Hand-over note, after the visit to the customer

The customer supplies complete legs and leg components to prosthetic fitting workshops. They want an above-knee leg prosthesis, left side first, about 1,000 a year. Each wearer's stump is different. Everything below the socket must be the same for all of them, and workshops align it with hand keys.

**Wearer:** up to 100 kg, walking, sitting, kneeling and squatting every day. Knee centre 560 mm above the floor in the shoe (±5 mm), shoe size 41.

**Loads:** 1,200 N at the heel and at the ball of the foot, 700 N kneeling on the knee, 150 N m at the knee when sitting back on the heel, 50 N m of twist. It has to pass ISO 10328 for 100 kg.

**Behaviour**
- Straight, it must not give way under body weight, and the wearer should not have to think about it. No charging.
- It bends at least 120°.
- At a normal pace the swinging shank stops below 65° of bend. The workshop sets bending and straightening separately while the wearer walks.
- It stays on without belts.

**Alignment:** at least 6° each way, at the socket and at the foot; toe-out free.

**Size and mass:** knee no more than 62 mm wide and 115 mm front to back when straight, to go under trousers. 3.3 kg with liner, sock and shoe.

**Must fit what workshops stock:** four M6 holes on a 36 mm square at the socket, standard pyramid joints with four M8 set screws, 30 mm shank tube.

**Environment:** rain, dust, sweat.

The designer's answer:

Positions are (y, z) in mm: y backward from the shank tube's axis, z up from the knee axis.

## What the wearer's 100 kg does to the leg

Push-off is the worst case in walking: 1,200 N at the ball of the foot, 133 mm ahead of the ankle, along a line that leans 6° backward. Sitting back on the heel loads the bent knee with 150 N m. Kneeling puts 700 N on the front of the knee. The hip drives the swing, so there is no motor, battery or cable.

## Standing without thinking about it

At heel strike the load line passes about 20 mm behind the tube's axis. The knee stays straight only if its centre of rotation lies further back.

| Choice | Option | Result |
|---|---|---|
| Knee | Single axis at y 25 | Lever 5 mm, so 6 N m holds it. One degree of lean moves the line 557 × sin 1° = 10 mm, and it buckles |
| | **Four-bar** | Virtual centre at (46, 52). Lever 26 mm × 1,200 N = 31 N m |
| Swing control | Friction brake | Does not follow walking speed |
| | Oil cylinder | The rod displaces 49.5 mm² × 35.9 mm = 1.8 cm³, which needs a compensator, and a leak soils clothes |
| | **Air cylinder** | Stiffens as the swing gets faster, and cushions both ends |
| Pivots | Needle bearings | Estimated near the limit of a drawn cup this small, and must be kept dry |
| | **PTFE-lined bushes** | 27 MPa at push-off, rated 140 |

The pivots are A (25, 0) and B (46, -4) on the head, C (46, -56) and D (-22, -117) on the frame. Two front links join A to D, 126 mm apart. A short rear link joins B to C. Lines AD and BC cross at the virtual centre.

## Push-off, pivot by pivot

- Front links: the load's moment about C is 1,200 N × 125 mm = 150 N m. Divided by the links' 40.4 mm lever, that is 3.7 kN of compression, shared by two. Each link is bowed 6 mm and measures 23 × 5 mm in the middle: 16 MPa of compression + 25 of bending = 41 MPa.
- Extension bumper: C takes 1.25 kN fore and aft. 1.25 × 52 / 26 = 2.5 kN on an 18 × 10 mm polyurethane block, or 14 MPa.
- Pivot B: 4.9 kN on two bushes of 10 × 9 mm, or 27 MPa each.

The bumper is gripped only at its foot, so it has room to bulge. Metal backs it up under a harder blow. In flexion the socket's shell lands on a polyurethane pad that covers the rear link's full width.

## Swing: a cylinder inside the frame

A lever on the rear link drives the piston through a 14 mm connecting link. Bore is 28 mm and stroke 35.9 mm. The piston's arm about the knee is 53 mm when straight, about 24 at 40° and 15 at 60°. Three bar on 616 mm² is 185 N, which gives 4.4 N m at 40° and 2.8 at 60°. Pressure rises as the arm shrinks, so resistance should stay fairly level.

The air circuit is closed and takes in no dust or water. Air leaves a chamber past a sprung ball, runs along a gallery, and enters the other past a needle. The upper needle sets bending and the lower one straightening. Both are reached from behind with the cover on.

A spring under the piston gives 1.42 N/mm × 48 mm = 68 N when straight, or 3.6 N m, to bring the shank home against its weight and the seals' drag. The lever passes its dead point near 97°, so the spring does not kick the shank forward in sitting.

## Kneeling

A polyurethane pad on the head takes the knee up to about 105°. Beyond that the shield bears, and its ribs rest on a horn of the frame, 28 × 8 mm. 700 N × 30 mm / 299 mm³ = 70 MPa there.

## Shank and foot

The tube has a 2.5 mm wall and no holes. Just above the receiver's spigot it carries 139 N m on 1,288 mm³, or 108 MPa. One M5 screw clamps it in the frame, which sets toe-out at any angle.

The keel is an acetal blade 46 mm wide: 1,200 N × 81 mm / 4,900 mm³ = 20 MPa. A polyurethane toe pad spreads the load into the foam.

## Holding the stump

The socket is polypropylene drawn over a model of the limb, 5 mm thick, with a 2 mm shell round its bowl. A one-way valve and the liner's sealing band hold it on by suction. Polypropylene creeps, so the four plate screws must not rely on it. An aluminium anchor inside has posts that pass through the floor and stand on the adapter, and the screws clamp metal on metal.

## Materials and processes at 1,000 a year

| Pieces | Material | Process, and what it asks |
|---|---|---|
| Socket, shell | PP | Vacuum forming; one model per wearer |
| Head, front links, rear link, connecting link, frame, anchor, foot plate | 7075-T6 | Milling; each pivot's pair of bush seats bored in one set-up |
| Socket adapter, pyramids, tube receiver | Stainless 420 | Investment casting; seats, mating faces, spigots and screw holes machined |
| Axles, pins | Stainless 420 | Turned, hardened, ground |
| Piston, cylinder cap, spring cup | 6061-T6 | Turning |
| Piston rod; rod guide | 42CrMo4, chromed; phosphor bronze | Turning |
| Needles, valve plugs, axle caps | Stainless 303 | Turning |
| Springs | Stainless 304 | Coiling |
| Shield, frame cover | PA6-GF30 | Injection moulding; 2.5 mm walls, 1.5° draft |
| Kneeling, rear and toe pads, knee cap, bumper | TPU | Injection moulding |
| Tube; keel nuts and buttons | 7075-T6 | Drawn tube, sawn and turned; turning |
| Keel | Acetal | Milling |
| Foot body, heel wedge | Foam | Moulding; the body round the keel |

Bought: bushes, balls, O-rings, wiper, guide band, screws, clips, suction valve, liner, sock, shoe.

## Putting it together and looking after it

Bushes, valves, spring and piston go into the frame first. Then come the connecting link, rear link, head, axles, front links and covers. The tube is clamped in and the foot fixed with four set screws. The socket comes last, so a new one never opens the knee. Valve plugs unscrew for cleaning once the cover is off.

## Check against the brief

| Target | Verdict |
|---|---|
| Same parts below every socket | Met: the socket's lower end, where the adapter sits, is the same for every wearer |
| Straight under weight | Not met as it stands: with neutral alignment a vertical load at heel strike is held, by 26 mm, but a load line that leans back more than about 2.5° passes behind the centre, so walking is to be tested. Each further degree would ask for a centre 11 mm further back and make bending harder still, so the knee must get a lock that body weight closes at heel strike and weight on the ball of the foot opens, or it would bar push-off, sitting down and squatting; it adds weight, and how it tells heel from ball is still to be worked out. The model that follows has no lock, no metal rear stop and no thicker socket floor, and all three must be in it before release |
| Bend 120° | Met with the socket upright, 141°; a socket leaned back meets the pad sooner, to be checked |
| Swing below 65° | To be tested; estimated 55° as set |
| Separate setting while walking | Met: two needles |
| No charging | Met |
| No belts | To be tested; suction |
| Alignment 6° | Met, 7° at both joints; toe-out free; all by hexagon key |
| Knee 62 × 115 mm | Met: 55 over the buttons, 100 deep |
| Knee centre 560 ± 5 mm | Met, 557 |
| Shoe size 41 | Met; foot 262 mm long |
| Standard joints | Met: four M6 on a 36 mm square, pyramids with four M8 set screws, 30 mm tube |
| 1,200 N, heel and ball | To be tested; links (41 MPa) and tube (108) hold by calculation against 7075's fatigue strength of about 160, and the bushes at 27 of 140. Not shown yet: the keel's fatigue at 20 MPa and the bumper's creep at 14, both to be worked out before release |
| 700 N kneeling | To be tested; the horn holds by calculation, at 70 MPa of the same 160 |
| 150 N m sitting back | To be tested; estimated 5.4 kN on the rear pad, whose pressure and creep under it have yet to be calculated |
| 50 N m twist | To be tested; clamp estimated at 70 |
| ISO 10328 | Not met as it stands: the maximum-flexion load is expected to crush the rear pad. The rear link must get a metal stop, sized for that load, that reaches through pad and shell to the steel adapter's plate and takes over from the pad; it may use some of the 21° of bend to spare, but must leave 120° with the socket leaned fully back. Still to be worked out are that load, and a face that meets the plate's rear edge at every alignment: 7° of lean shifts the edge by 5 mm. The rest to be tested |
| 3.3 kg | **Missed:** about 3.8 kg (socket 0.75, adapter 0.2, knee 1.15, shank 0.35, foot 0.6, liner, sock and shoe 0.75). Will the customer accept that plus the lock and a thicker socket floor, or pay for titanium castings, which win back part of it? |
| Rain, dust, sweat | To be tested; all aluminium pieces but the buttons are drawn bare, and must be anodised where sweat and stainless steel meet them |
| 1,000 a year | Processes chosen for it; not costed |

The weak spots, of which the first must be mended:
- The socket's floor has the least margin, an estimated 31 MPa at proof load against a yield of 33. It must be thicker, by an amount to be worked out from the standard's ultimate load, and the anchor's posts and the plate screws longer by as much, at some cost in weight and height. A 5 mm sheet cannot give it, so a thicker sheet, or a disc fused to its end, has to be chosen and tried.
- The stable centre makes the wearer work harder to start bending. Hip to the ball of the foot is also an estimated 10 mm longer at 30° than when straight, where a single axis gives about 3 at y 10 but 11 at y 25, so toe clearance must be measured in walking. The tube is therefore sawn to 276 mm, 3 mm shorter than a knee centre at 560 would have it, which leaves 7 of the 10, plus what the thicker socket floor will add; the wearer stands about 3 mm lower on this side. If the toe still catches, the tolerance lets 2 mm more come off.
- The extension spring's preload is fixed. Trials with light and heavy walkers must show whether one setting suits all, or the spring cup needs shims.

design.py (build123d, millimetres) builds the pieces and their assembly, and ends with product, the parts list, where each made piece names the folder of its shop programs. Its other words: bodies: what moves as one, the first standing still; joins: how the copies of a body hold; joints: a tree, each at 0 in the pose drawn; after: joints that move first; holds_by: the pair that keeps a setting, or hand, or load; lifted: off the floor for this move; flexible: thin and springy; stops: copies that meet at the end of a range; loops: pins that close a linkage; springs: their two ends; order: each copy with the way it comes from, and how far; show: about six seconds of the product at work; stands: false if it is held, hung or bolted down; mounted: what a wall, door or bench holds; prop: only held or worked on; bends: pressed aside as the other moves; in_place: wound, tied or threaded where it sits; carries: the load of its use; yearly: how many are made in a year; spec: the ratings, loads, sizes and flows of such a product; drives: what moves each axis. Part 1 of 3:

FILE: design.py
"""Left above-knee prosthesis: suction socket, four-bar knee with a two-chamber air cylinder, tube and keel foot.

x is lateral, -y forward, z up. Side outlines are (y, z), plans are (x, y), turned outlines are (radius, z).
The pieces of the knee have their origin on the tube's axis, at the height of the knee axis.
"""
import functools
import math
from bisect import bisect
from itertools import accumulate

from build123d import *


# ---- Heights above the floor, in the shoe
KNEE_Z = 557  # in the lower half of its tolerance, for toe clearance
FOOT_TOP = 98
SOCK_TOP = 140
LEAD_IN, COVER_PLAY = 0.4, 0.3
DRAFT, SHUT_OFF = 1.5, 2.5  # degrees on the moulded covers' sides, and on their open ends
HEAD_OF_COUNTERSUNK = 2.24  # times the thread, ISO 10642

# ---- Four-bar linkage
PIVOT_A = (25, 0)  # knee axis: head and front links
PIVOT_B = (46, -4)  # head and rear link
PIVOT_C = (46, -56)  # rear link and frame
PIVOT_D = (-22, -117)  # front links and frame
PIVOT_E = (3, -27.5)  # lever of the rear link: it drives the piston down all through the swing, and turns back only past sitting
CON_LINK_LENGTH = 14
PIVOT_F = (0, PIVOT_E[1] - math.sqrt(CON_LINK_LENGTH**2 - PIVOT_E[0] ** 2))  # eye of the piston rod
AXLE_D, BEARING_SEAT, BEARING_LENGTH, BEARING_LEAD_IN = 9.98, 12, 9, 1  # shaft f7 and seat H7 of a flanged lined bush 10 x 12 x 9
FLANGE_D, FLANGE_T, SIDE_PLAY = 18, 1, 0.1
PIN_D, BUSH_SEAT, BUSH_LENGTH, BUSH_LEAD_IN = 5.98, 8, 8, 0.3  # shaft f7 and seat H7 of a lined bush 6 x 8 x 8
PIN_HOLE, PIN_HEAD_D, PIN_HEAD_T, PIN_END, PIN_CHAMFER, PIN_ROOT_R = 6, 9, 1.2, 2.1, 0.4, 0.5
CLIP_ROOT, CLIP_D, CLIP_T, CLIP_GROOVE, CLIP_PLAY = 5, 11, 0.7, 0.75, 0.15  # DIN 6799
PRESS, AXLE_PRESS, OVERSIZE, RUNNING = 0.03, 0.02, 0.05, 0.04  # interference of the rod guide and of the axles' seats; that of bought bushes as sold, and their play
BODY_HALF, HEAD_HALF, LUG_HALF = 18, 14, 9.5  # half widths of frame and head at the front links, and of their rear lugs
LUG_R = 9.5

# ---- Pyramid and receiver: the modular standard, with M8 set screws and a dome of radius 25
DOME_D, DOME_BASE_D, DOME_R, DOME_CENTRE, SKIRT_R = 31, 35, 25, -16, 12
PYRAMID_NECK, PYRAMID_TOP, PYRAMID_ROUND, PYRAMID_HEIGHT, PYRAMID_ANGLE, NECK_R = 12.6, 17.6, 20.6, 12, 14, 3  # the radius leaves the neck 14.3 across
SPIGOT, SPIGOT_R, SPIGOT_LENGTH, SPIGOT_PLAY = (23, 14), 4, 3, 0.1
BOLT_D, BOLT_HOLE = 10, 10.5
WAIST_D, RECEIVER_D, RECEIVER_BELLY, RECEIVER_HEIGHT = 30, 37, 13, 18  # the receiver swells from its waist to its full diameter at the belly's height
MOUTH_D, SEAT_D, RECEIVER_BORE = 25.8, 28.4, 28.4  # its room widens behind the mouth, for the pyramid's tilt
LUG_WIDTH, LUG_FACE, LUG_BOTTOM, LUG_TOP, LUG_ROUND = 11.5, 12.7, 5.3, 16, 4  # a lug round each set screw; its face lies so far from the screw's tip
SET_SCREW_D, SET_SCREW_PITCH, SET_SCREW_POINT, SET_SCREW_LENGTH, SET_SCREW_RISE = 8, 1.25, 6.8, 16, 6.6  # rise: above the pyramid's neck
ALIGNMENT_TILT, SET_SCREW_SLACK, SET_SCREW_OUT = 7, 1260, 4680  # degrees


def dome_z(radius):
    return DOME_CENTRE + math.sqrt(DOME_R**2 - radius**2)


def arc_radius(run, rise):
    """Of an arc that leaves its tangent by rise over run."""
    return (run**2 + rise**2) / (2 * rise)


NECK_Z = dome_z(PYRAMID_ROUND / 2)
SET_SCREW_TIP = (PYRAMID_NECK / 2 + SET_SCREW_RISE * math.tan(math.radians(PYRAMID_ANGLE)), NECK_Z + SET_SCREW_RISE)

# ---- Socket. Its plate has the standard four M6 holes on a 36 mm square
PLATE_PITCH, PLATE_BACK, PLATE_T, PLATE_LAND = 36, 25.5, 5, 0.8  # its rim is bevelled, up to a land
SHELL_WALL, SOCKET_WALL, LAYER_GAP = 2, 5, 0.1
SOCKET_FLOOR, FLOOR_R, FLOOR_HOLE, FLOOR_MOUTH = 4.5, 2.5, 11, 12  # the floor is faced to this; the radius inside it
ANCHOR_T, ANCHOR_BLEND, ANCHOR_CHAMFER, ANCHOR_THREAD, ANCHOR_HOLLOW = 15, 3.5, 1, (12, 13.5), (30, 12)
ANCHOR_POST, ANCHOR_NOSE, ANCHOR_RING = 10.6, (8.6, 2.1), (8.5, 1.5)  # each post ends in a nose that carries an O-ring
FLOOR_SQUEEZE = 0.02  # each floor is faced to suit its anchor, so much thicker than the posts are long
DOWEL_PRESS = 0.08  # the two front posts are dowels, pressed into reamed holes
SOCKET_ROWS = [  # the shell's outside: height over the plate, medial, lateral, front, back, fullness (back, front)
    (-20, -10, 10, -10, 10, 2), (-18, -17, 17, -17, 17, 2), (-15, -23, 23.5, -24, 23, (2.3, 2)), (-11, -28, 29.5, -31, 27.5, (3, 2.1)), (-5, -33, 35.5, -38.5, 30, (3.8, 2.3)),
    (4, -38.5, 42.5, -47, 31.5, (4, 2.3)), (14, -44, 49, -56, 33.5, (3.6, 2.3)), (26, -50, 55, -64, 39, (2.9, 2.2)), (39, -57, 60, -70, 46, (2.4, 2.2)), (64, -66, 67, -78, 58, 2.2),
    (104, -73, 73, -83, 69, 2.2), (164, -78, 79, -87, 75, 2.4), (224, -82, 85, -91, 79, 2.6),
]
SHELL_TOP, SHELL_MOUTH, SHELL_MOUTH_Y, SHELL_NOTCH = 110, (60, 35), -2, (61, 13)  # its mouth arches over the receiver; notches let a key reach the side screws
BRIM_FROM, BRIM_LEAN = 120, 4  # above this the rows are stretched to the brim's height; the wall's angle where the flare starts
BRIM = [  # every 45 degrees: rise over the last row, radius and angle of the flare, flat beyond it
    (50, 8, 35, 1), (36, 9, 45, 1),  # hip
    (12, 10, 68, 4), (6, 10, 75, 10),  # shelf for the buttock, and seat for the ischium
    (-10, 6, 60, 1), (-14, 7, 60, 1),  # groin
    (-6, 10, 60, 1), (26, 9, 45, 1),  # front, low for sitting
]
VALVE_Z, VALVE_D, VALVE_GRIP = 76, 20, 0.4  # on the medial side
LINER_WALL, LINER_CUSHION, LINER_BAND, LINER_SQUEEZE = 3, 12, (115, 20), 1  # its band's height and half width

# ---- Head and knee cap
HEAD_TOP, HEAD_BOTTOM, HEAD_BACK_R = 10, -17.5, 10
HEAD_BACK, HEAD_NECK = PIVOT_A[0] + HEAD_BACK_R, ((37, 11.5), -6.5)  # the hollow before the lug lets the rear set screw out
CROWN_D, CROWN_FROM = 38, 1  # a barrel that rounds in from this height to the dome
LINK_CLEAR = (21, 32)  # the barrel is cut back for the front links: so far from the knee axis, at this angle
HEAD_RELIEF = 3  # its lower rear edges are cut away from the rear link's cheeks
NOSE_HALF, NOSE_ROOT, NOSE_FRONT, NOSE_TOP, NOSE_BLEND = 13, -14, -29, CROWN_FROM, 6
CHIN_FRONT, CHIN_TOP, CHIN_BOTTOM = -33.5, -23.5, -41  # the half moon: a pad to kneel on
CHIN_BACK, CHIN_ROUNDS, CHIN_SCREW_Z = -16.5, (4, 3), -28.5  # the rounds of its front and rear edge
TANG_HALF, TANG_BACK, TANG_BOTTOM, TANG_R = 7, -21, -33.5, 2  # the head's tang inside that pad
BOLT_SEAT, BOLT_COUNTERBORE = -7.5, 17
CAP_SCREW, TRIM_THREAD = (-21, -13), (8, 10)  # tapped and drilled depth
CAP_ROWS = [  # z, left, right, front, back, fullness
    (-23.4, -19, 19, -35.5, 10, 4.5), (-15, -19.5, 19.5, -36.5, 10, 4.5), (-10, -19.3, 19.3, -35.5, 10, 4.5), (-6, -18.7, 18.7, -34.8, 10, 4.5),
    (-2, -18, 18, -34, 10, 4.5), (2, -17.5, 17.5, -33, 10, 4.5), (6, -15, 15, -29, 10, 4.5),
]
CAP_SEAT, CAP_CORES = 18.6, ((1, 11), -32.5, -10)  # where its screws sit; the two pockets that thin its face: across, front, top
CAP_CHANNEL, CAP_CHANNEL_DEPTH = (-7.5, -3.5), 1.2  # runs across its face

# ---- Front links and shin shield
LINK_T, LINK_WIDTH, LINK_CHAMFER = 5, 19, 1
LINK_BOW = (8, 4)  # of the front and the rear edge: widest in the middle, for the pull at full flexion
LINK_IN, HUB_IN = (half + FLANGE_T + SIDE_PLAY for half in (BODY_HALF, HEAD_HALF))
LINK_OUT = LINK_IN + LINK_T
SHOULDER_FROM, SHOULDER_R = 16, 50  # each link rounds in toward the crown, from so far below the knee axis
HUB_END, HUB_ROOT_R = 16.5, 8  # on its inner side a round hub reaches in to the head, and runs out at this radius; the rear link's cheeks circle it
AXLE_STEP_D, AXLE_STEP, AXLE_THREAD, AXLE_CHAMFER, SHOULDER_CHAMFER = 8, 3.3, (9, 11.5), 0.3, 0.2
AXLE_CAP_D, AXLE_CAP_T, AXLE_CAP_CHAMFER, AXLE_CAP_SEAT, AXLE_CAP_RECESS = 13, 2.8, 1.6, 3.5, 13.2
BUTTON_AT, BUTTON_D, BUTTON_T = (0, -41), 13, 3.5
BUTTON_THREAD, BUTTON_PITCH, BUTTON_RELIEF, BUTTON_RELIEF_D, BUTTON_KEY = 8, 1, 1.5, 6.6, (2.5, 1.8, 2.1)
SHIELD_TOP, SHIELD_BACK, SHIELD_CORNER_R, SHIELD_HALF = -25, -16, 4, LINK_IN - COVER_PLAY  # the cap comes nearer when the bumper gives
SHIELD_SCREWS = [((-26.5, -56), 17.8), ((-20.5, -134.5), 21.5)]  # (y, z) and the x of their seats, on each side
SHIELD_THREAD, SHIELD_PAD, SHIELD_RIB_X, SHIELD_RIB_T, SHIELD_RIB_Z = (10.5, 12), 8, (-11, -4, 4, 11), 1.4, (-130, -47)
SCOOP_AT, SCOOP_R, SCOOP_TOP, SHIELD_WING = PIVOT_D, 10.5, -93.5, (-20, -70)  # its sides dip round the links' lower ends, and grow back above the frame
CHIN_PLAY, CHIN_DROP = 1, 1

# ---- Rear link, all of it
CHEEK_IN = LUG_HALF + FLANGE_T + SIDE_PLAY
REAR_HALF, CHEEK_R, LOWER_CHEEK_R, LEVER_R, AXLE_LAND_D, AXLE_LAND = 15, 9.5, 11, 6.5, 10, 4
WEB_TOP, WEB_WINDOW, WEB_WINDOW_D = -19.3, (37, -31), 12
WEB_FRONT, WEB_FRONT_R = 11, 4.2  # the connecting link swings in front of it, between the cheeks
WEB_SLOPE, WEB_CLEAR = 20, LUG_R + 0.5  # its underside slopes down past the frame's lug, and backs the whole rear pad
WAIST_AT, WAIST_R = (75, -31), 20
BUMPER_Y, BUMPER_SIZE, BUMPER_R, BUMPER_T = 20, (18, 10), 3.2, 10
BUMPER_FOOT, BUMPER_GRIP, BUMPER_ROOM = 2.5, 0.15, 1.1  # gripped at its foot only
BUMPER_FLOOR = HEAD_BOTTOM - BUMPER_T
PAD_R, PAD_CROWN, PAD_TOP, PAD_BOTTOM = 13, ((32.7, -40), 30), -21, -49
PAD_SCREW_X, PAD_SCREW_Y, PAD_SCREW_Z = 7, 60.3, WAIST_AT[1]
CON_LINK_HALF, CON_LINK_R, FORK_HALF, FORK_DEPTH = 9, 5.8, 4.1, 7.9

# ---- Frame and its cover
FRAME_BOTTOM, FRAME_TOP, FRAME_BACK, SPINE_HALF = -191, -86.5, 32, 11.5
BOSS_R, FRAME_FILLET, COLUMN_FRONT, ROUND_TOP, FRAME_FRONT = 9, 6.5, 19, -144, -21
COLUMN_BENDS = (-76, -82)  # the heights from which the column's front and back lean over the cover to the rear pivot
HORN_HALF, HORN_R, HORN_ROOT, HORN_FOOT = 14, 4, -22, (-50, -108)  # a horn backs the shield; the radius round the shield's screws
TUBE_D, TUBE_WALL, TUBE_PLAY, TUBE_GRIP, TUBE_CHAMFER, TUBE_LEAD_IN = 30, 2.5, 0.03, 35, 0.6, 0.8  # the standard 30 mm pylon, drawn to h9
CLAMP_SCREW, CLAMP_SEAT, CLAMP_COUNTERBORE = (20.5, -181), 7.5, 9.5  # at 7 N m it holds 70 N m of twist on the smallest tube, oiled
SLIT, SLIT_SAW_D, SLIT_SAW_AT, SLIT_END_Z, SLIT_END_D = 2, 80, (26, -200), -160, 6
NOTCH_FLOOR, NOTCH_TOP, NOTCH_BOTTOM = 17.5, -153.5, -173  # frees the clamp's ears from the valve block
COVER_PARTING, COVER_BOTTOM, COVER_TOP, COVER_WALL = -12, FRAME_BOTTOM - 2, -84, 2.5  # shield and cover meet on their widest line
CALF_ROWS = [  # shield and cover together: z, half width, front, back, fullness (back, front)
    (-194, 22.2, -25, 36.5, (4.4, 2.5)), (-180, 23.2, -26.5, 37, (4.2, 2.5)), (-160, 24.8, -29.5, 37.5, (4, 2.6)), (-144, 25.7, -32.8, 37.5, (4, 3)), (-134, 24.5, -34.8, 37.5, (4.2, 3.9)),
]
SHIELD_ROWS = [*CALF_ROWS, (-124, 21.8, -36, 37.5, 5.4), (-112, SHIELD_HALF, -36.7, 37.5, 6.8), (-75, SHIELD_HALF, -37, 37.5, 7), (-23, SHIELD_HALF, -35.5, 37.5, 7)]
COVER_ROWS = [*CALF_ROWS, (-122, 22.2, -35, 37.5, 4.6), (-105, 21.8, -35, 37.5, 4.8), (-82, 21.8, -35, 36.5, 4.8)]
COVER_FRONT = COVER_PARTING + 0.2  # a seam, so that each half sits on the frame alone
COVER_EDGE = [((COVER_FRONT, -126), 0), ((22, -96), 12)]  # its upper edge climbs behind the links
COVER_SCREWS_Z, COVER_SEAT, COVER_BOSS_D, NEEDLE_BOSS_D, NEEDLE_WAY_D = (-92, -131), 35.5, 10, 9, 5
TICK, TICK_WIDTH, TICK_FLOOR = (3.5, 5.5), 1, 36.5

# ---- Air cylinder
BORE, BORE_FLOOR, BORE_TOP = 28, -149, -101.5
CAP_THREAD, CAP_THREAD_LENGTH, CAP_FLANGE_D, CAP_FLANGE_T, SPOT_FACE_D = 30, 8, 32, 2, 33  # M30 x 1
CAP_RELIEF_D, CAP_RELIEF, SPANNER_PITCH, SPANNER_HOLE, SPANNER_DEPTH = 28.4, 1.6, 21, 3, 4
RING_BORE, RING_CORD, RING_ROOT, PISTON_ROOT, RING_GROOVE = 24, 2, 24.7, 24.4, 2.7  # squeezed 17% in cap and cup, 10% on the piston
CUP_FLANGE_T, CUP_D, CUP_BORE, CUP_DEPTH, CUP_FLOOR, CUP_HOLE = 5, 22, 19.2, 58, 2, 23
PISTON_D, PISTON_T, TAIL_D, TAIL_LENGTH, BAND_ROOT, BAND_WIDTH = 27.7, 8.5, 13.6, 58, 25, 2.5
ROD_D, ROD_LENGTH, ROD_THREAD, EYE_D, EYE_HALF, EYE_ABOVE, EYE_BELOW, EYE_CHAMFER = 7.94, 62.4, 10, 13, 4, 6.5, 6, 3
ROD_BORE, GUIDE_D, GUIDE_LENGTH, WIPER_T, GLAND_D, GLAND_T = 8.03, 12, 9, 3, 10.6, 2.1
ROD_RELIEF_D, ROD_RELIEF, PISTON_THREAD, PISTON_KEY = 4.6, 2, (12, 15), (4, 4, 5)
STROKE = 35.9
PISTON_Z = PIVOT_F[1] - ROD_LENGTH
SPRING_WIRE, SPRING_D, SPRING_COILS, SPRING_FREE = 2, 18.5, 22, 143  # holds the knee straight against the shank's weight and the seals' drag
SPRING_FITTED = PISTON_Z - PISTON_T - (BORE_FLOOR - CUP_DEPTH)

# ---- Valves, with depths from the back of the frame
# The circuit is closed: air leaves a chamber past its ball, runs along the gallery, and enters the other chamber past that one's needle
VALVE_X, PORT_D, NEEDLE_PORT_D, PORT_OFFSET, VALVE_DEPTH = 5, 1.5, 2, 0.6, 15.5  # the needles' ports are reamed
PORT_RELIEF_D, PORT_RELIEF_OVER, PORT_RAMP = 30.5, 1.1, 30  # the ports open into undercuts, whose ramps (degrees) ease the seals back into the bore
CROSSWAY_D, CROSSWAY_Y, CROSSWAY_END, CROSSWAY_PLUG_X = 2.5, 17.9, 10.5, -14
GALLERY_D, GALLERY_X, GALLERY_MOUTH, GALLERY_SINK, GALLERY_THREAD = 3.3, 11.6, 4.1, 6.5, 6.5
VALVE_THREAD, VALVE_PITCH, VALVE_THREAD_DEPTH, VALVE_MOUTH, VALVE_MOUTH_DEPTH = 5, 0.5, 12.6, 7, 6.2
NEEDLE_SINK, NEEDLE_HEAD, NEEDLE_LIFT, NEEDLE_STEM = 1.25, 3.9, 0.75, 3
NEEDLE_ANGLE, NEEDLE_CONE = 1.5, (0.8, 2.3)  # half angle, and the cone's length behind and ahead of where it seats: 0.08 mm2 a turn
PLUG_THREAD, PLUG_NOSE_D, PLUG_NOSE, BALL_D, BALL_SEAT_ANGLE = 3.8, 2.2, 2.4, 3.5, 118
VALVE_RELIEF_D, NEEDLE_RELIEF, NEEDLE_KEY = 4.2, 1.2, (2, 2, 2.6)
VALVE_SPRING_WIRE, VALVE_SPRING_D, VALVE_SPRING_COILS, VALVE_SPRING_PRELOAD = 0.2, 3, 8, 0.3
NEEDLES = [(VALVE_X, BORE_TOP - PORT_OFFSET), (-VALVE_X, BORE_FLOOR + PORT_OFFSET)]  # (x, z): flexion, extension
CHECKS = [(-x, z) for x, z in NEEDLES]
VALVE_ROOM = VALVE_THREAD - VALVE_PITCH
BALL_DEPTH = VALVE_DEPTH + VALVE_ROOM / 2 / math.tan(math.radians(BALL_SEAT_ANGLE / 2)) - BALL_D / 2 / math.sin(math.radians(BALL_SEAT_ANGLE / 2))
VALVE_SPRING_END = BALL_DEPTH - math.sqrt(BALL_D**2 - (VALVE_SPRING_D - 2 * VALVE_SPRING_WIRE) ** 2) / 2
VALVE_SPRING_FITTED = VALVE_SPRING_END - VALVE_MOUTH_DEPTH - PLUG_THREAD

# ---- Tube, foot, sock and shoe
TUBE_SHOULDER, TUBE_SPIGOT, TUBE_SEAT_D, TUBE_PRESS, TUBE_ROOT_R = 27, 45, 25.4, 0.03, 1
RECEIVER_WAY, RECEIVER_TIP_BORE, RECEIVER_TAPER, RECEIVER_ROOF = 17, 22, 30, 21
TUBE_LENGTH = KNEE_Z + FRAME_BOTTOM + TUBE_GRIP - FOOT_TOP - TUBE_SHOULDER
FOOT_PARTING = 32
FOOT_ROWS = [  # forward of the ankle, medial, lateral, sole, top, fullness, widest line
    (-58, -29, 29, 26, 116, (3.6, 3), FOOT_PARTING), (-22, -31, 31, 26, 124, (3.6, 3), FOOT_PARTING), (14, -32, 33, 27, 122, (3.4, 3), FOOT_PARTING),
    (44, -33, 37, 26, 100, (2.8, 3), FOOT_PARTING), (74, -36, 41, 22, 76, (2.4, 3), FOOT_PARTING), (108, -42, 45, 17, 57, (2.3, 3), FOOT_PARTING),
    (134, -45, 45, 16, 49, (2.4, 3), FOOT_PARTING), (204, -44, 39, 17, 45, (2.6, 3), FOOT_PARTING),
]
FOOT_ENDS = dict(start=(24, "dome"), end=(42, "dome"))
FOOT_PLATE, FOOT_PLATE_R, FOOT_PLATE_T, TONGUE, TONGUE_R, TONGUE_T, TONGUE_PLAY = (44, 66), 11, 8, (17, 58), 5, 5, 0.25
KEEL_HALF, KEEL_TOP, KEEL_BLOCK, KEEL_SCREW_PITCH, KEEL_SCREW_WAY, KEEL_BOLT_ROOM = 23, FOOT_TOP - FOOT_PLATE_T, 34, (27, 44), 30, (18, 16)
KEEL_NUT_D, KEEL_NUT_Z, KEEL_NUT_PRESS = 12, 70, 0.06
NUT_HEAD_D, NUT_HEAD_T, NUT_FLATS, NUT_RECESS, NUT_RECESS_R = 16, 3, 13, (13.1, 18), 3.2
KEEL_INSTEP, KEEL_NOSE, KEEL_ROCKER = ((-58, 82), -22), ((-138, 32.5), 4), ((-112, 127), 100)  # (centre, radius)
KEEL_SIDE = [((KEEL_BLOCK, KEEL_TOP), 0), ((-KEEL_BLOCK, KEEL_TOP), 0), KEEL_INSTEP, KEEL_NOSE, KEEL_ROCKER, ((-45, 141), 103), ((KEEL_BLOCK - 10, 65), 10)]
KEEL_KEYS = [((-95, 38), 6), ((-72, 43), 6), ((0, 60), 10)]  # (centre, diameter) of the holes that the foam locks into
TOE_BACK, TOE_FRONT, TOE_WIDTH, TOE_ROUNDS = KEEL_ROCKER[0][0], -184, 62, (28, 5)  # the rounds of its front and rear corners
TOE_SOLE, TOE_TOP, TOE_T, TOE_EDGE_R, TOE_HOOD, TOE_ROOT_R, TOE_GRIP = 23.5, 45.5, 4, 1.5, 2.5, 4, 0.04
WEDGE_Y, WEDGE_SIZE, WEDGE_R, WEDGE_TOP, WEDGE_SLOPE = 33, (36, 28), 9, 44, 20
SOCK_T = 1.5
SOCK_CUFF = [(30, 99), (30.5, 108), (29.5, 120), (26.5, 131), (23, 137), (20.5, SOCK_TOP)]
SHOE_ROWS = [  # as for the foot
    (-67, -39, 39, 14, 150, (4, 5), 34), (-25, -42, 42, 14, 156, (4, 5), 34), (22, -44, 44, 14, 144, (3.6, 5), 34), (52, -45, 47, 13, 117, (3, 5), 32),
    (84, -47, 50, 11, 90, (2.6, 5), 30), (116, -50, 52, 9, 70, (2.5, 5), 28), (140, -53, 52, 9, 62, (2.6, 5), 29),
    (218, -52, 48, 10, 56, (2.8, 5), 31),
]
SOLE_ROWS = [
    (-72, -43, 43, 3, 30, 5, 12), (-25, -46, 46, 0, 29, 5, 10), (30, -46, 47, 0, 26, 5, 10), (84, -50, 53, 0, 22, 5, 9), (136, -56, 55, 0, 21, 5, 10),
    (222, -55, 51, 1, 27, 5, 19),
]
SHOE_COLLAR = [(80, 118), (52, 114), (15, 102), (-14, 108), (-34, 127), (-60, 132)]
SHOE_MOUTH, LACE_D, LACE_HALF, LACE_FROM, LACE_PITCH, LACE_COUNT = (32, 47), 4, 25, -50, 14, 6
BOW_R, BOW_TILT = 11, (30, 12)  # its loops lie on the instep, and droop to the sides
TOE_SEAM, STRAP_SPAN, STRAP_RAKE, STRAP_COUNT = [(-46, -138), (-28, -160), (0, -168), (27, -160), (45, -138)], (29, 41), 16, 4


# ---------------------------------------------------------------- sculpted bodies
UPRIGHT = Plane((0, 0, 0), x_dir=(0, 0, 1), z_dir=(0, 1, 0))
FORWARD = Plane((0, 0, 0), x_dir=(0, -1, 0), z_dir=(0, 0, 1))


def section(x, y0, y1, z0, z1, n, mid, slope, spans):
    """The outline across X at x: y0 to y1 wide at height mid, z0 to z1 high. n: 2 an ellipse, 6 nearly square; both halves lean in by slope."""
    y, half, edges = (y0 + y1) / 2, (y1 - y0) / 2, []
    for high, power in zip((z1 - mid, z0 - mid), n):
        lean = min(slope * abs(high), 0.6 * half)
        turns = [k * math.pi / 400 for k in range(401)]
        rise = [abs(math.sin(t)) ** (2 / power) if 0 < k < 400 else 0 for k, t in enumerate(turns)]
        fine = [Vector(x, y + (half - lean * r) * math.copysign(abs(math.cos(t)) ** (2 / power), math.cos(t)), mid + high * r) for t, r in zip(turns, rise)]
        run = [0, *accumulate((b - a).length for a, b in zip(fine, fine[1:]))]
        spots = [(bisect(run, s := run[-1] * k / spans) - 1, s) for k in range(1, spans)]
        points = [fine[0], *(fine[i] + (fine[i + 1] - fine[i]) * ((s - run[i]) / (run[i + 1] - run[i])) for i, s in spots), fine[-1]]
        ways = [Vector(0, -lean, way * high).normalized() * (run[-1] / spans) for way in (1, -1)]
        edges.append(Edge.make_spline(points, ways, parameters=list(range(spans + 1)), scale=False))
    return Wire(edges)


def rounded(s, depth, how):
    """Rows that close the end s over depth: a "dome", or "flat" with an edge of that radius."""
    x, y0, y1, z0, z1, n, mid = s
    y, out = (y0 + y1) / 2, []
    for f in (0.12, 0.2, 0.3, 0.4, 0.5, 0.6, 0.7, 0.8, 0.87, 0.93, 0.97, 0.99, 1):
        k, edge = (f, 0) if how == "dome" else (1, abs(depth) * (1 - f))
        out.append((x + depth * (1 - math.sqrt(1 - f * f)), y + (y0 - y) * k + edge, y + (y1 - y) * k - edge, mid + (z0 - mid) * k + edge, mid + (z1 - mid) * k - edge, n, mid))
    return out


def fair(rows):
    """The length of the curves that pass through the rows and never overshoot them, and a function that gives the row at any share of it."""
    flat = [(*r[:5], *(r[5] if isinstance(r[5], tuple) else (r[5], r[5])), r[6]) for r in rows]
    steps = [math.hypot(b[0] - a[0], max(abs(v - u) for u, v in zip(a[1:5], b[1:5]))) for a, b in zip(flat, flat[1:])]
    rates = [[(v - u) / h for u, v in zip(a, b)] for a, b, h in zip(flat, flat[1:], steps)]
    slopes = [rates[0], *([2 * p * q / (p + q) if p * q > 0 else 0 for p, q in zip(a, b)] for a, b in zip(rates, rates[1:])), rates[-1]]

    def row_at(share):
        s, k = share * sum(steps), 0
        while k < len(steps) - 1 and s > steps[k]:
            s, k = s - steps[k], k + 1
        t, h = s / steps[k], steps[k]
        r = [(1 + 2 * t) * (1 - t) ** 2 * a + t * (1 - t) ** 2 * h * p + t * t * (3 - 2 * t) * b + t * t * (t - 1) * h * q for a, b, p, q in zip(flat[k], flat[k + 1], slopes[k], slopes[k + 1])]
        return (*r[:5], (r[5], r[6]), r[7])

    return sum(steps), row_at


def even(rows, pitch):
    """Rows at even steps: a loft through uneven sections bulges."""
    length, row_at = fair(rows)
    count = min(max(round(length / pitch), 20), 40)
    return [row_at(i / (count - 1)) for i in range(count)]


def inset(rows, wall):
    """The rows of a surface that lies wall further in (further out, if negative)."""
    def slope(k, i):
        a, b = rows[max(k - 1, 0)], rows[min(k + 1, len(rows) - 1)]
        return (b[i] - a[i]) / (b[0] - a[0])

    return [(r[0], *(r[i] + wall * math.hypot(1, slope(k, i)) * (1 if i % 2 else -1) for i in range(1, 5)), *r[5:]) for k, r in enumerate(rows)]


def body(rows, at, wall=0.0, start=None, end=None, draft=0.0, pitch=10, spans=12):
    """A smooth solid through the rows. start, end: (depth, how) closes that end. With wall: the room inside, which runs past an open end."""
    rows = inset([(*r[:6], r[6] if len(r) > 6 else (r[3] + r[4]) / 2) for r in rows], wall)
    for way, how in ((1, start), (-1, end)):
        first, rest = (rows[0], rows[1:]) if way > 0 else (rows[-1], rows[-2::-1])
        first = (first[0] + way * (wall if how else -bool(wall)), *first[1:])
        rows = ((rounded(first, way * max(how[0] - wall, 1), how[1]) if how else [first]) + rest)[::way]
    return Solid.make_loft([at * section(*r, math.tan(math.radians(draft)), spans) for r in even(rows, pitch)])


# ---------------------------------------------------------------- outlines and holes
def belt(*circles):
    """The face inside a belt laid anticlockwise round (centre, radius); a negative radius is a hollow, 0 a corner."""
    runs = []
    for (a, ra), (b, rb) in zip(circles, circles[1:] + circles[:1]):
        a, b = Vector(a), Vector(b)
        along = (b - a).normalized().rotate(Axis.Z, math.degrees(math.asin((ra - rb) / (b - a).length)))
        out = Vector(along.Y, -along.X)
        runs.append((a + out * ra, b + out * rb, along))
    edges = []
    for (p, q, along), (following, _, _) in zip(runs, runs[1:] + runs[:1]):
        edges.append(Edge.make_line(p, q))
        if (following - q).length > 1e-6:
            edges.append(Edge.make_tangent_arc(q, along, following))
    return Face(Wire(edges))


def leaning(point, y, degrees):
    """The point at y on a line that leaves a point of a side outline and climbs at this angle."""
    return y, point[1] + abs(y - point[0]) * math.tan(math.radians(degrees))


def across(outline, x0, x1):
    """A side outline drawn out from x0 to x1."""
    return Solid.extrude(Plane.YZ.offset(x0) * outline.face(), (x1 - x0, 0, 0))


def polygon(*points):
    return belt(*((point, 0) for point in points))


def slab(x, y, z):
    """A block between the (low, high) of x, y and z."""
    return Solid.make_box(x[1] - x[0], y[1] - y[0], z[1] - z[0], Plane((x[0], y[0], z[0])))


def turned(outline):
    """A solid of revolution about z. A third number makes the way to that point an arc of this radius (negative: anticlockwise)."""
    with BuildPart() as piece:
        with BuildSketch(Plane.XZ):
            with BuildLine():
                for a, b in zip(outline, outline[1:] + outline[:1]):
                    RadiusArc(a[:2], b[:2], b[2]) if len(b) > 2 else Line(a[:2], b[:2])
            make_face()
        revolve(axis=Axis.Z)
    return piece.part


def entry(at, outward):
    """Where a hole starts or a fastener sits; its z points out of the work."""
    return Location(Plane(at, z_dir=outward))


def on_side(point, x):
    """The same for a point of a side outline, on the face at x."""
    return entry((x, *point), (math.copysign(1, x), 0, 0))


def on_back(x, z, depth=0):
    return entry((x, FRAME_BACK - depth, z), (0, 1, 0))


def hole(*steps, point=False):
    """The room of a stepped hole along -z: (diameter, depth) pairs, from above the face down; point: it ends in a drill's point."""
    last_d, last_depth = steps[-1]
    return turned([(0, -steps[0][1]), *((d / 2, -depth) for d, depth in steps), (0, -last_depth - point * 0.3 * last_d)])


def through(d, length, mouth=LEAD_IN):
    return hole((d + 2 * mouth, 0), (d, mouth), (d, length - mouth), (d + 2 * mouth, length))


def tapped(d, pitch, depth, drilled):
    return hole((d, 0), (d, depth), (d - pitch, depth), (d - pitch, drilled), point=True)


def countersunk(d, clearance, depth):
    """Takes the head of ISO 10642."""
    head = HEAD_OF_COUNTERSUNK * d
    return hole((head, -4), (head, 0), (clearance, (head - clearance) / 2), (clearance, depth))


def broached(key, top):
    """A hexagon socket over its pilot hole; key is (across flats, depth, drilled depth)."""
    flats, depth, drilled = key
    return hex_socket(flats, top, depth) + Pos(0, 0, top) * hole((flats, 0), (flats, drilled), point=True)


def hex_socket(flats, top, depth):
    with BuildPart() as room:
        with BuildSketch(Plane.XY.offset(top)):
            RegularPolygon(flats / 2, 6, major_radius=False)
        extrude(amount=-depth)
    return room.part


def rounded_block(width, depth, radius, z0, z1):
    with BuildPart() as block:
        with BuildSketch(Plane.XY.offset(z0)):
            RectangleRounded(width, depth, radius)
        extrude(amount=z1 - z0)
    return block.part


def cut(tool, *places):
    """Takes the tool out of the piece being built, at each place."""
    with Locations(*places or [Location()]):
        add(tool, mode=Mode.SUBTRACT)


def corners(x, y):
    """Four holes at these pitches."""
    return [(a * x / 2, b * y / 2) for a, b in ((1, 1), (-1, 1), (-1, -1), (1, -1))]


def spigot_pocket(top):
    return rounded_block(*(size + SPIGOT_PLAY for size in SPIGOT), SPIGOT_R - 0.5, top - SPIGOT_LENGTH - 0.2, top + 1)


def groove(outer, root, top, width):
    """The four corners of a groove, from above down."""
    return [(outer / 2, top), (root / 2, top), (root / 2, top - width), (outer / 2, top - width)]


def tube_of(outer, inner, length):
    return turned([(inner / 2, 0), (outer / 2, 0), (outer / 2, length), (inner / 2, length)])


PLATE_HOLES, KEEL_HOLES = corners(PLATE_PITCH, PLATE_PITCH), corners(*KEEL_SCREW_PITCH)
SET_SCREWS = [Rot(0, 0, turn) * Pos(SET_SCREW_TIP[0], 0, SET_SCREW_TIP[1]) * Rot(0, 90 + PYRAMID_ANGLE, 0) for turn in (0, 90, 180, 270)]  # at their tips


# ---------------------------------------------------------------- socket
# A place on the socket is (turn, share): turn goes once round from the lateral side; share runs up the wall from 0 to 1, and on through the brim's flare to 2
TURNS, UPWARD = [k / 48 for k in range(48)], Vector(0, 0, 1)
_, socket_row = fair([(*row, (row[3] + row[4]) / 2) for row in SOCKET_ROWS])
SOCKET_OUT = SHELL_WALL + LAYER_GAP  # depths under the shell's outside
SOCKET_IN = SOCKET_OUT + SOCKET_WALL
ANCHOR_SOLE, ANCHOR_STEP, ANCHOR_TOP = SOCKET_FLOOR - FLOOR_SQUEEZE, SOCKET_FLOOR + FLOOR_R, SOCKET_FLOOR + ANCHOR_T
FLOOR_HOLES = [entry((*at, 0), (0, 0, -1)) for at in PLATE_HOLES]
DOWEL_D, DOWELS = FLOOR_HOLE + DOWEL_PRESS, [(x, y) for x, y in PLATE_HOLES if y < 0]
DOWEL_CHAMFER = (DOWEL_D - ANCHOR_POST) / 2


def brim_at(turn):
    """The brim's sizes, on a smooth curve through its stations."""
    i, t = divmod(turn * len(BRIM), 1)
    near = [BRIM[(int(i) + step) % len(BRIM)] for step in (-1, 0, 1, 2)]
    return [b + t / 2 * (c - a + t * (2 * a - 5 * b + 4 * c - d + t * (3 * (b - c) + d - a))) for a, b, c, d in zip(*near)]


def flare_length(turn):
    _, radius, angle, flat = brim_at(turn)
    return radius * math.radians(angle - BRIM_LEAN) + flat


def skin(turn, share):
    """A point of the shell's outside. The upper rows rise and fall with the brim."""
    rise, radius, angle, _ = brim_at(turn)
    if share > 1:
        out = (skin(turn + 0.002, 1) - skin(turn - 0.002, 1)).cross(UPWARD).normalized()
        run, lean = (share - 1) * flare_length(turn), math.radians(BRIM_LEAN)
        a = min(lean + run / radius, math.radians(angle))
        straight = run - radius * (a - lean)
        return skin(turn, 1) + out * (radius * (math.cos(lean) - math.cos(a)) + straight * math.sin(a)) + UPWARD * (radius * (math.sin(a) - math.sin(lean)) + straight * math.cos(a))
    z, x0, x1, y0, y1, fullness, mid = socket_row(share)
    c, s = math.cos(turn * math.tau), math.sin(turn * math.tau)
    n, stretch = fullness[s < 0], (max(z - BRIM_FROM, 0) / (SOCKET_ROWS[-1][0] - BRIM_FROM)) ** 2
    reach = (abs(c) ** n + abs(s) ** n) ** (-1 / n)
    return Vector((x0 + x1 + (x1 - x0) * c * reach) / 2, mid + (y1 - y0) / 2 * s * reach, z + stretch * rise)


@functools.cache
def skin_frame(turn, share):
    """The point, the way into the wall, and the way on toward the brim's edge."""
    point, round_about = skin(turn, share), (skin(turn + 0.002, share) - skin(turn - 0.002, share)).normalized()
    inward = (skin(turn, share + 0.001) - point).cross(round_about).normalized()
    return point, inward, round_about.cross(inward)


def under(turn, share, depth):
    """The point that lies so deep under the shell's outside."""
    point, inward, _ = skin_frame(turn, share)
    return point + inward * depth


@functools.cache
def share_at(turn, depth, z):
    """Where a layer of the wall reaches this height."""
    low, high = 0, 1
    for _ in range(24):
        low, high = (middle, high) if under(turn, middle := (low + high) / 2, depth).Z < z else (low, middle)
    return low


def contour(depth, z):
    """The level ring in which a layer of the wall passes this height."""
    return [Vector(point.X, point.Y, z) for point in (under(turn, share_at(turn, depth, z), depth) for turn in TURNS)]


def wall_rings(depth, starts, dent=lambda z: 0, count=44):
    """The rings of a layer, from the given shares up to the flare; they lie closer together in the bowl."""
    places = [[(turn, start + (1 - start) * (k / count) ** 1.4) for turn, start in zip(TURNS, starts)] for k in range(count + 1)]
    return [[under(*place, depth + dent(skin_frame(*place)[0].Z)) for place in places_round] for places_round in places]


def layer(depth, floor, radius, **more):
    """The strips of rings of one face of a socket: the round from its flat floor, its wall, and its flare."""
    starts = [share_at(turn, depth + radius, floor + radius) for turn in TURNS]
    wall, centres = wall_rings(depth, starts, **more), [under(*place, depth + radius) for place in zip(TURNS, starts)]
    centres = [Vector(centre.X, centre.Y, floor + radius) for centre in centres]
    corner = [[centre + ((point - centre) * (k / 6) - UPWARD * radius * (1 - k / 6)).normalized() * radius for centre, point in zip(centres, wall[0])] for k in range(6)]
    flare = [[under(turn, 1 + k / 6, depth) for turn in TURNS] for k in range(1, 7)]
    return [[*corner, wall[0]], wall, [wall[-1], *flare]]


def edge_point(turn, depth, radius, angle):
    """A point of the round at the brim's edge, about the layer at this depth; 0 degrees is toward the limb."""
    _, inward, onward = skin_frame(turn, 2)
    return under(turn, 2, depth) + (inward * math.cos(math.radians(angle)) + onward * math.sin(math.radians(angle))) * radius


def ring(points):
    return Wire([Edge.make_spline(list(points), periodic=True, parameters=list(range(len(points) + 1)))])


def sewn(strips):
    """The solid inside strips of rings that follow each other, with a flat face at each end."""
    faces = [Shell.make_loft([ring(points) for points in rings]).face() for rings in strips]
    return Solid(Shell([Face(ring(strips[0][0])), *faces, Face(ring(strips[-1][-1]))])).fix()


def cup(outer, edge, inner):
    """A wall that runs up the outer strips, over the edge, and down the inner ones."""
    return sewn([*outer, *edge, *(rings[::-1] for rings in inner[::-1])])


def model_face():
    """The socket's inside, which is the shape of the limb's model."""
    return layer(SOCKET_IN, SOCKET_FLOOR, FLOOR_R)


def shell_face(depth):
    """Its first ring is flat, and closes the nose that the mouth is cut from."""
    first, *rest = wall_rings(depth, [0] * len(TURNS))
    return [[Vector(point.X, point.Y, SOCKET_ROWS[0][0] + depth) for point in first], *rest]


def valve_place():
    point, inward, _ = skin_frame(0.5, share_at(0.5, 0, VALVE_Z))
    return entry(point, -inward)


def make_socket():
    """Shaped to one wearer's limb, which also sets its turn against the knee. The ischium sits on the brim's seat; the floor is clamped between anchor and adapter."""
    outer = layer(SOCKET_OUT, SOCKET_FLOOR - SOCKET_WALL, FLOOR_R + SOCKET_WALL)
    edge = [[edge_point(turn, SOCKET_OUT, SOCKET_WALL, angle) for turn in TURNS] for angle in range(90, -1, -15)]
    with BuildPart() as socket:
        add(cup(outer, [[outer[-1][-1], edge[0]], edge], model_face()))
        cut(slab((-60, 60), (-60, 60), (-SOCKET_WALL, 0)))
        cut(hole((FLOOR_MOUTH, 0), (FLOOR_HOLE, (FLOOR_MOUTH - FLOOR_HOLE) / 2), (FLOOR_HOLE, SOCKET_WALL + 1)), *FLOOR_HOLES)
        cut(hole((VALVE_D, 0), (VALVE_D, 2 * SOCKET_IN)), valve_place())
    return socket.part


def shell_mouth():
    with BuildPart() as mouth:
        with BuildSketch(Plane.XY.offset(-PLATE_T + 1)):
            with Locations((0, SHELL_MOUTH_Y)):
                SlotOverall(*SHELL_MOUTH, rotation=90)
            SlotOverall(*SHELL_NOTCH)
        extrude(amount=-PLATE_TOP)
    return mouth.part

def make_socket_shell():
    """The outer layer of the bowl. It lies on the socket all round, backs its lower end, shuts the adapter's plate in, and rounds in to the receiver's waist."""
    outer, inner = shell_face(0), shell_face(SHELL_WALL)
    with BuildPart() as shell:
        add(cup([outer], [[outer[-1], inner[-1]]], [inner]))
        split(bisect_by=Plane.XY.offset(SHELL_TOP), keep=Keep.BOTTOM)
        cut(shell_mouth())
        cut(hole((VALVE_D, -5), (VALVE_D, SOCKET_IN)), valve_place())
    return shell.part


def anchor_plan(gap):
    """The socket's inside where its wall leaves the round of the floor, less a gap."""
    return Pos(0, 0, -ANCHOR_STEP) * Face(ring(contour(SOCKET_IN + gap, ANCHOR_STEP)))


def make_anchor():
    """Its posts pass through the socket's floor and stand on the adapter, so the screws (7 kN each) clamp metal on metal. Their holes are blind, to keep the suction."""
    (tapped_to, drilled_to), (hollow_d, hollow_depth), (nose_d, nose) = ANCHOR_THREAD, ANCHOR_HOLLOW, ANCHOR_NOSE
    post = turned([(0, 0), (nose_d / 2, 0), (nose_d / 2, nose), (ANCHOR_POST / 2, nose), (ANCHOR_POST / 2, ANCHOR_SOLE), (0, ANCHOR_SOLE)])
    dowel = turned([(0, nose), (ANCHOR_POST / 2, nose), (DOWEL_D / 2, nose + DOWEL_CHAMFER), (DOWEL_D / 2, ANCHOR_SOLE), (0, ANCHOR_SOLE)])
    with BuildPart() as anchor:
        # The sole squeezes the whole flat of the floor, and blends into the rear posts
        with BuildSketch(Plane.XY.offset(ANCHOR_SOLE)):
            add(anchor_plan(FLOOR_R))
            with Locations(*PLATE_HOLES):
                Circle(ANCHOR_POST / 2)
        extrude(amount=ANCHOR_STEP - ANCHOR_SOLE)
        fillet(anchor.edges().filter_by(Axis.Z).filter_by_position(Axis.Y, PLATE_PITCH / 2 + 1, PLATE_BACK), ANCHOR_BLEND)
        # The body reaches to the wall, and backs it where the rear pad lands
        extrude(Pos(0, 0, ANCHOR_STEP) * anchor_plan(LAYER_GAP), ANCHOR_TOP - ANCHOR_STEP, UPWARD)
        chamfer(anchor.edges().group_by(Axis.Z)[-1], ANCHOR_CHAMFER)
        with Locations(*PLATE_HOLES):
            add(post)
        with Locations(*DOWELS):
            add(dowel)
        cut(hole((6.6, -ANCHOR_SOLE), (6.6, 0), (6, 0), (6, tapped_to), (5, tapped_to), (5, drilled_to)), *[entry((*at, ANCHOR_SOLE), (0, 0, -1)) for at in PLATE_HOLES])
        cut(hole((hollow_d, 0), (hollow_d, hollow_depth)), entry((0, 0, ANCHOR_SOLE), (0, 0, -1)))
    return anchor.part


MOUTH_Z, PLATE_TOP = dome_z(SEAT_D / 2), RECEIVER_HEIGHT + PLATE_T
RECEIVER_SEAT = [(RECEIVER_BORE / 2, RECEIVER_HEIGHT), (MOUTH_D / 2, dome_z(MOUTH_D / 2)), (SEAT_D / 2, MOUTH_Z, DOME_R)]
BELLY_R = arc_radius(RECEIVER_BELLY - MOUTH_Z, (RECEIVER_D - WAIST_D) / 2)
RECEIVER_OUTSIDE = [(WAIST_D / 2, MOUTH_Z), (RECEIVER_D / 2, RECEIVER_BELLY, -BELLY_R), (RECEIVER_D / 2, RECEIVER_HEIGHT)]


def screw_lugs(top):
    """The four lugs of a receiver. Each one's face is square to its set screw, up to this height; above that it slopes back into the barrel."""
    root, (r, z) = RECEIVER_BORE / 2 - 1, SET_SCREW_TIP
    angle = math.radians(PYRAMID_ANGLE)
    low, high = (r + LUG_FACE / math.cos(angle) + (height - z) * math.tan(angle) for height in (LUG_BOTTOM, top))
    with BuildPart() as lug:
        with BuildSketch(Plane.YZ.offset(root)) as front:
            with Locations((0, LUG_BOTTOM)):
                Rectangle(LUG_WIDTH, 2 * RECEIVER_HEIGHT, align=(Align.CENTER, Align.MIN))
            fillet(front.vertices().group_by(Axis.Y)[0], LUG_ROUND)
        extrude(amount=LUG_FACE)
        with BuildSketch(Plane.XZ):
            Polygon((root, LUG_BOTTOM), (low, LUG_BOTTOM), (high, top), (root, top + high - root), align=None)
        extrude(amount=LUG_WIDTH, both=True, mode=Mode.INTERSECT)
    return [place * lug.part for place in PolarLocations(0, 4).locations]


def set_screw_holes():
    cut(hole((SET_SCREW_D, -20), (SET_SCREW_D, -3)), *SET_SCREWS)


def adapter_plate(stock=0.0):
    """It carries the socket's floor right out to its edge, under the wall. The bevel of its rim follows the shell."""
    bevel = [contour(SHELL_WALL + COVER_PLAY, z) for z in (-PLATE_T, -(PLATE_T + PLATE_LAND) / 2, -PLATE_LAND)]
    with BuildPart() as plate:
        add(sewn([bevel, [bevel[-1], [point + UPWARD * (PLATE_LAND + stock) for point in bevel[-1]]]]))
        split(bisect_by=Plane.XZ.offset(-PLATE_BACK))
    return Pos(0, 0, PLATE_TOP) * plate.part


def adapter_blank(stock=0.0):
    """Barrel, lugs and plate, before the pyramid's room is opened."""
    with BuildPart() as blank:
        add(turned([(0, MOUTH_Z), *RECEIVER_OUTSIDE, (0, RECEIVER_HEIGHT)]))
        add(screw_lugs(RECEIVER_HEIGHT))
        split(bisect_by=Plane.XY.offset(RECEIVER_HEIGHT), keep=Keep.BOTTOM)
        add(adapter_plate(stock))
    return blank.part


def make_socket_adapter():
    """An investment casting. Origin at the base of the pyramid that it receives."""
    with BuildPart() as adapter:
        add(adapter_blank())
        cut(turned([(0, PLATE_TOP), (RECEIVER_BORE / 2, PLATE_TOP), *RECEIVER_SEAT, (0, MOUTH_Z)]))
        cut(countersunk(6, 6.6, PLATE_T), *[entry((*at, RECEIVER_HEIGHT), (0, 0, -1)) for at in PLATE_HOLES])
        set_screw_holes()
    return adapter.part


# ---------------------------------------------------------------- pyramid and head
PYRAMID_TIP = NECK_Z + PYRAMID_HEIGHT
PYRAMID_OUTSIDE = [(PYRAMID_ROUND / 2 - 1, PYRAMID_TIP), (PYRAMID_ROUND / 2, PYRAMID_TIP - 1), (PYRAMID_ROUND / 2, NECK_Z), (DOME_D / 2, dome_z(DOME_D / 2), DOME_R), (DOME_BASE_D / 2, 0, SKIRT_R)]


def pyramid_flanks():
    """What is missing from the round on each of the four sides."""
    taper = (PYRAMID_TOP - PYRAMID_NECK) / 2 / math.tan(math.radians(PYRAMID_ANGLE))
    with BuildPart() as room:
        with BuildSketch(Plane.XZ) as flank:
            Polygon((PYRAMID_NECK / 2, NECK_Z), (DOME_D, NECK_Z), (DOME_D, PYRAMID_TIP), (PYRAMID_TOP / 2, PYRAMID_TIP), (PYRAMID_TOP / 2, NECK_Z + taper), align=None)
            fillet(flank.vertices().sort_by(Axis.X)[0], NECK_R)
        extrude(amount=DOME_D, both=True)
    return [place * room.part for place in PolarLocations(0, 4).locations]


def make_pyramid():
    """An investment casting: one for the knee, one for the foot. Its oblong spigot sets the faces fore and aft, and takes the twist."""
    with BuildPart() as pyramid:
        add(turned([(0, PYRAMID_TIP), *PYRAMID_OUTSIDE, (0, 0)]))
        add(pyramid_flanks(), mode=Mode.SUBTRACT)
        add(rounded_block(*SPIGOT, SPIGOT_R, -SPIGOT_LENGTH, 0))
        Hole(BOLT_D / 2, depth=PYRAMID_TIP)
    return pyramid.part


def head_side():
    return belt(((NOSE_FRONT + TANG_R, TANG_BOTTOM + TANG_R), TANG_R), ((TANG_BACK - TANG_R, TANG_BOTTOM + TANG_R), TANG_R), ((TANG_BACK + 6.5, HEAD_BOTTOM - 6.5), -6.5),
                ((PIVOT_A[0], HEAD_BOTTOM + HEAD_BACK_R), HEAD_BACK_R), (PIVOT_B, LUG_R), HEAD_NECK, ((PIVOT_A[0], HEAD_TOP - HEAD_BACK_R), HEAD_BACK_R), ((NOSE_FRONT, HEAD_TOP), 0))


def lug_relief():
    """What is cut away on each side of the head's lug."""
    return polygon((HEAD_BACK - 2 * HEAD_RELIEF, HEAD_BOTTOM - HEAD_RELIEF), (60, HEAD_BOTTOM - HEAD_RELIEF), (60, 20), (HEAD_BACK, 20), (HEAD_BACK, HEAD_BOTTOM + HEAD_RELIEF))


def link_relief():
    """What is cut away on each side of the barrel, for the hub of a front link."""
    clear, angle = LINK_CLEAR
    return Pos(PIVOT_A) * Rot(0, 0, -angle) * polygon((-clear, -45), (50, -45), (50, 30), (-clear, 30))


CROWN_R = arc_radius(HEAD_TOP - CROWN_FROM, (CROWN_D - DOME_BASE_D) / 2)


def crown(grow=0.0):
    r = CROWN_D / 2 + grow
    return turned([(0, HEAD_BOTTOM), (r, HEAD_BOTTOM), (r, CROWN_FROM), (DOME_BASE_D / 2 + grow, HEAD_TOP, -CROWN_R), (0, HEAD_TOP)])


def nose_root(grow=0.0):
    """Blends the barrel into the sides of the nose."""
    with BuildPart() as root:
        with BuildSketch(Plane.XY.offset(HEAD_BOTTOM)) as plan:
            Circle(CROWN_D / 2 + grow)
            Rectangle(2 * (NOSE_HALF + grow), CROWN_D / 2 + 1, align=(Align.CENTER, Align.MAX))
            fillet(plan.vertices().group_by(Axis.Y)[1], NOSE_BLEND - grow)
        extrude(amount=NOSE_TOP - HEAD_BOTTOM + grow)
    return root.part


def half_moon(radius):
    """The front view of the kneeling pad, and of the shield's opening, drawn out from back to front."""
    with BuildPart() as moon:
        with BuildSketch(Plane.XZ.offset(-NOSE_ROOT)):
            with Locations((0, CHIN_BOTTOM + NOSE_HALF + 25)):
                SlotCenterToCenter(50, 2 * radius, rotation=90)
        extrude(amount=30)
    return moon.part


TANG_THREAD, CHIN_SCREW = entry((0, NOSE_FRONT, CHIN_SCREW_Z), (0, -1, 0)), entry((0, CHIN_BACK, CHIN_SCREW_Z), (0, 1, 0))


def make_head():
    """A barrel with a rounded crown. Its underside lands on the extension bumper, and the tang under its nose carries the kneeling pad."""
    with BuildPart() as head:
        add(across(head_side(), -HEAD_HALF, HEAD_HALF))
        # Nose and tang in front, lug behind
        cut(slab((-20, 20), (-40, 0), (NOSE_TOP, 20)))
        cut(slab((NOSE_HALF, 20), (-40, 0), (-45, NOSE_TOP)), Location(), Pos(-20 - NOSE_HALF, 0, 0))
        cut(slab((TANG_HALF, 20), (-40, NOSE_ROOT), (-45, CHIN_TOP)), Location(), Pos(-20 - TANG_HALF, 0, 0))
        cut(across(lug_relief(), LUG_HALF, 20), Location(), Pos(-20 - LUG_HALF, 0, 0))
        # The barrel, with a flat on each side for a front link
        add([crown(), nose_root()])
        cut(across(link_relief(), HEAD_HALF, 20), Location(), Pos(-20 - HEAD_HALF, 0, 0))
        cut(spigot_pocket(HEAD_TOP))
        cut(hole((BOLT_COUNTERBORE, -1), (BOLT_COUNTERBORE, BOLT_SEAT - HEAD_BOTTOM), (BOLT_HOLE, BOLT_SEAT - HEAD_BOTTOM), (BOLT_HOLE, 30)), entry((0, 0, HEAD_BOTTOM), (0, 0, -1)))
        cut(through(BEARING_SEAT, 2 * HEAD_HALF, BEARING_LEAD_IN), on_side(PIVOT_A, HEAD_HALF))
        cut(through(BEARING_SEAT, 2 * LUG_HALF, BEARING_LEAD_IN), on_side(PIVOT_B, LUG_HALF))
        cut(tapped(3, 0.5, *TRIM_THREAD), on_side(CAP_SCREW, NOSE_HALF), on_side(CAP_SCREW, -NOSE_HALF))
        cut(hole((3, 0), (3, TANG_BACK - NOSE_FRONT)), TANG_THREAD)
    return head.part


def make_kneeling_pad():
    """Polyurethane. It fills the shield's opening, and stays with the thigh as the knee bends: from 85 to 105 degrees the wearer kneels on it, and beyond that on the shield."""
    with BuildPart() as pad:
        add(half_moon(NOSE_HALF) & slab((-20, 20), (CHIN_FRONT, CHIN_BACK), (CHIN_BOTTOM - 1, CHIN_TOP)))
        for end, radius in zip((0, -1), CHIN_ROUNDS):
            fillet(pad.faces().sort_by(Axis.Y)[end].edges().sort_by(Axis.Z)[:-1], radius)
        cut(across(head_side(), -TANG_HALF, TANG_HALF))
        cut(countersunk(3, 3.4, CHIN_BACK - TANG_BACK + 1), CHIN_SCREW)
    return pad.part


CAP_BACK, CAP_SCREWS = NOSE_ROOT - COVER_PLAY, [on_side(CAP_SCREW, side * CAP_SEAT) for side in (1, -1)]


def cap_envelope():
    """Its top and bottom lean together toward the front."""
    bottom, top = (CAP_BACK, CAP_ROWS[0][0] + 0.1), (CAP_BACK, CAP_ROWS[-1][0] - 0.1)
    return across(polygon(bottom, top, leaning(top, -40, -SHUT_OFF), leaning(bottom, -40, SHUT_OFF)), -30, 30)


def cap_blank():
    """The knee cap's outside, with the channel across its face."""
    with BuildPart() as blank:
        add(body(CAP_ROWS, UPRIGHT))
        cut(slab((-30, 30), (-40, 0), CAP_CHANNEL).cut(body(CAP_ROWS, UPRIGHT, CAP_CHANNEL_DEPTH)))
        add(cap_envelope(), mode=Mode.INTERSECT)
    return blank.part


def cap_room():
    """The room of the head's nose and crown, and two pockets that keep the wall even."""
    (inner, outer), front, top = CAP_CORES
    bottom, half = CAP_ROWS[0][0], NOSE_HALF + SIDE_PLAY
    with BuildPart() as room:
        add(slab((-half, half), (NOSE_FRONT - SIDE_PLAY, 0), (bottom, NOSE_TOP + SIDE_PLAY)))
        add([slab(x, (front, 0), (bottom + COVER_WALL + 1, top)) for x in ((inner, outer), (-outer, -inner))])
        add([crown(COVER_PLAY), nose_root(SIDE_PLAY)])
        add(cap_envelope(), mode=Mode.INTERSECT)
    return room.part


def make_knee_cap():
    """Polyurethane, on the head's nose."""
    with BuildPart() as cap:
        add(cap_blank())
        cut(cap_room())
        cut(countersunk(3, 3.4, CAP_SEAT - NOSE_HALF), *CAP_SCREWS)
    return cap.part


# ---------------------------------------------------------------- front links and shield
def link_side():
    a, d = Vector(PIVOT_A), Vector(PIVOT_D)
    ahead = (a - d).normalized().rotate(Axis.Z, 90)
    front, rear = (Edge.make_three_point_arc(d, (a + d) / 2 + ahead * bow, a) for bow in LINK_BOW)
    with BuildSketch() as side:
        with BuildLine():
            edges = [ThreePointArc(*(arc @ t + (arc % t).rotate(Axis.Z, turn) * LINK_WIDTH / 2 for t in (0, 0.5, 1))) for arc, turn in ((front, 90), (rear, -90))]
            for t, way in ((0, -1), (1, 1)):
                TangentArc(edges[0] @ t, edges[1] @ t, tangent=(edges[0] % t) * way)
        make_face()
    return side.sketch


ALONG_LINK = Plane((0, *PIVOT_A), x_dir=(0, PIVOT_D[0] - PIVOT_A[0], PIVOT_D[1] - PIVOT_A[1]), z_dir=(0, PIVOT_D[1] - PIVOT_A[1], PIVOT_A[0] - PIVOT_D[0]))
LINK_REACH = math.dist(PIVOT_A, PIVOT_D) + LINK_WIDTH


def link_edge():
    """The left link seen on its edge, as (way from the knee axis, x), with its rounded shoulder."""
    top = -LINK_WIDTH / 2 - 1
    with BuildSketch(ALONG_LINK) as edge:
        with BuildLine():
            shoulder = RadiusArc((top, LINK_OUT - SHOULDER_R + math.sqrt(SHOULDER_R**2 - (SHOULDER_FROM - top) ** 2)), (SHOULDER_FROM, LINK_OUT), SHOULDER_R)
            Polyline(shoulder @ 1, (LINK_REACH, LINK_OUT), (LINK_REACH, HUB_IN), (top, HUB_IN), shoulder @ 0)
        make_face()
    return edge.sketch
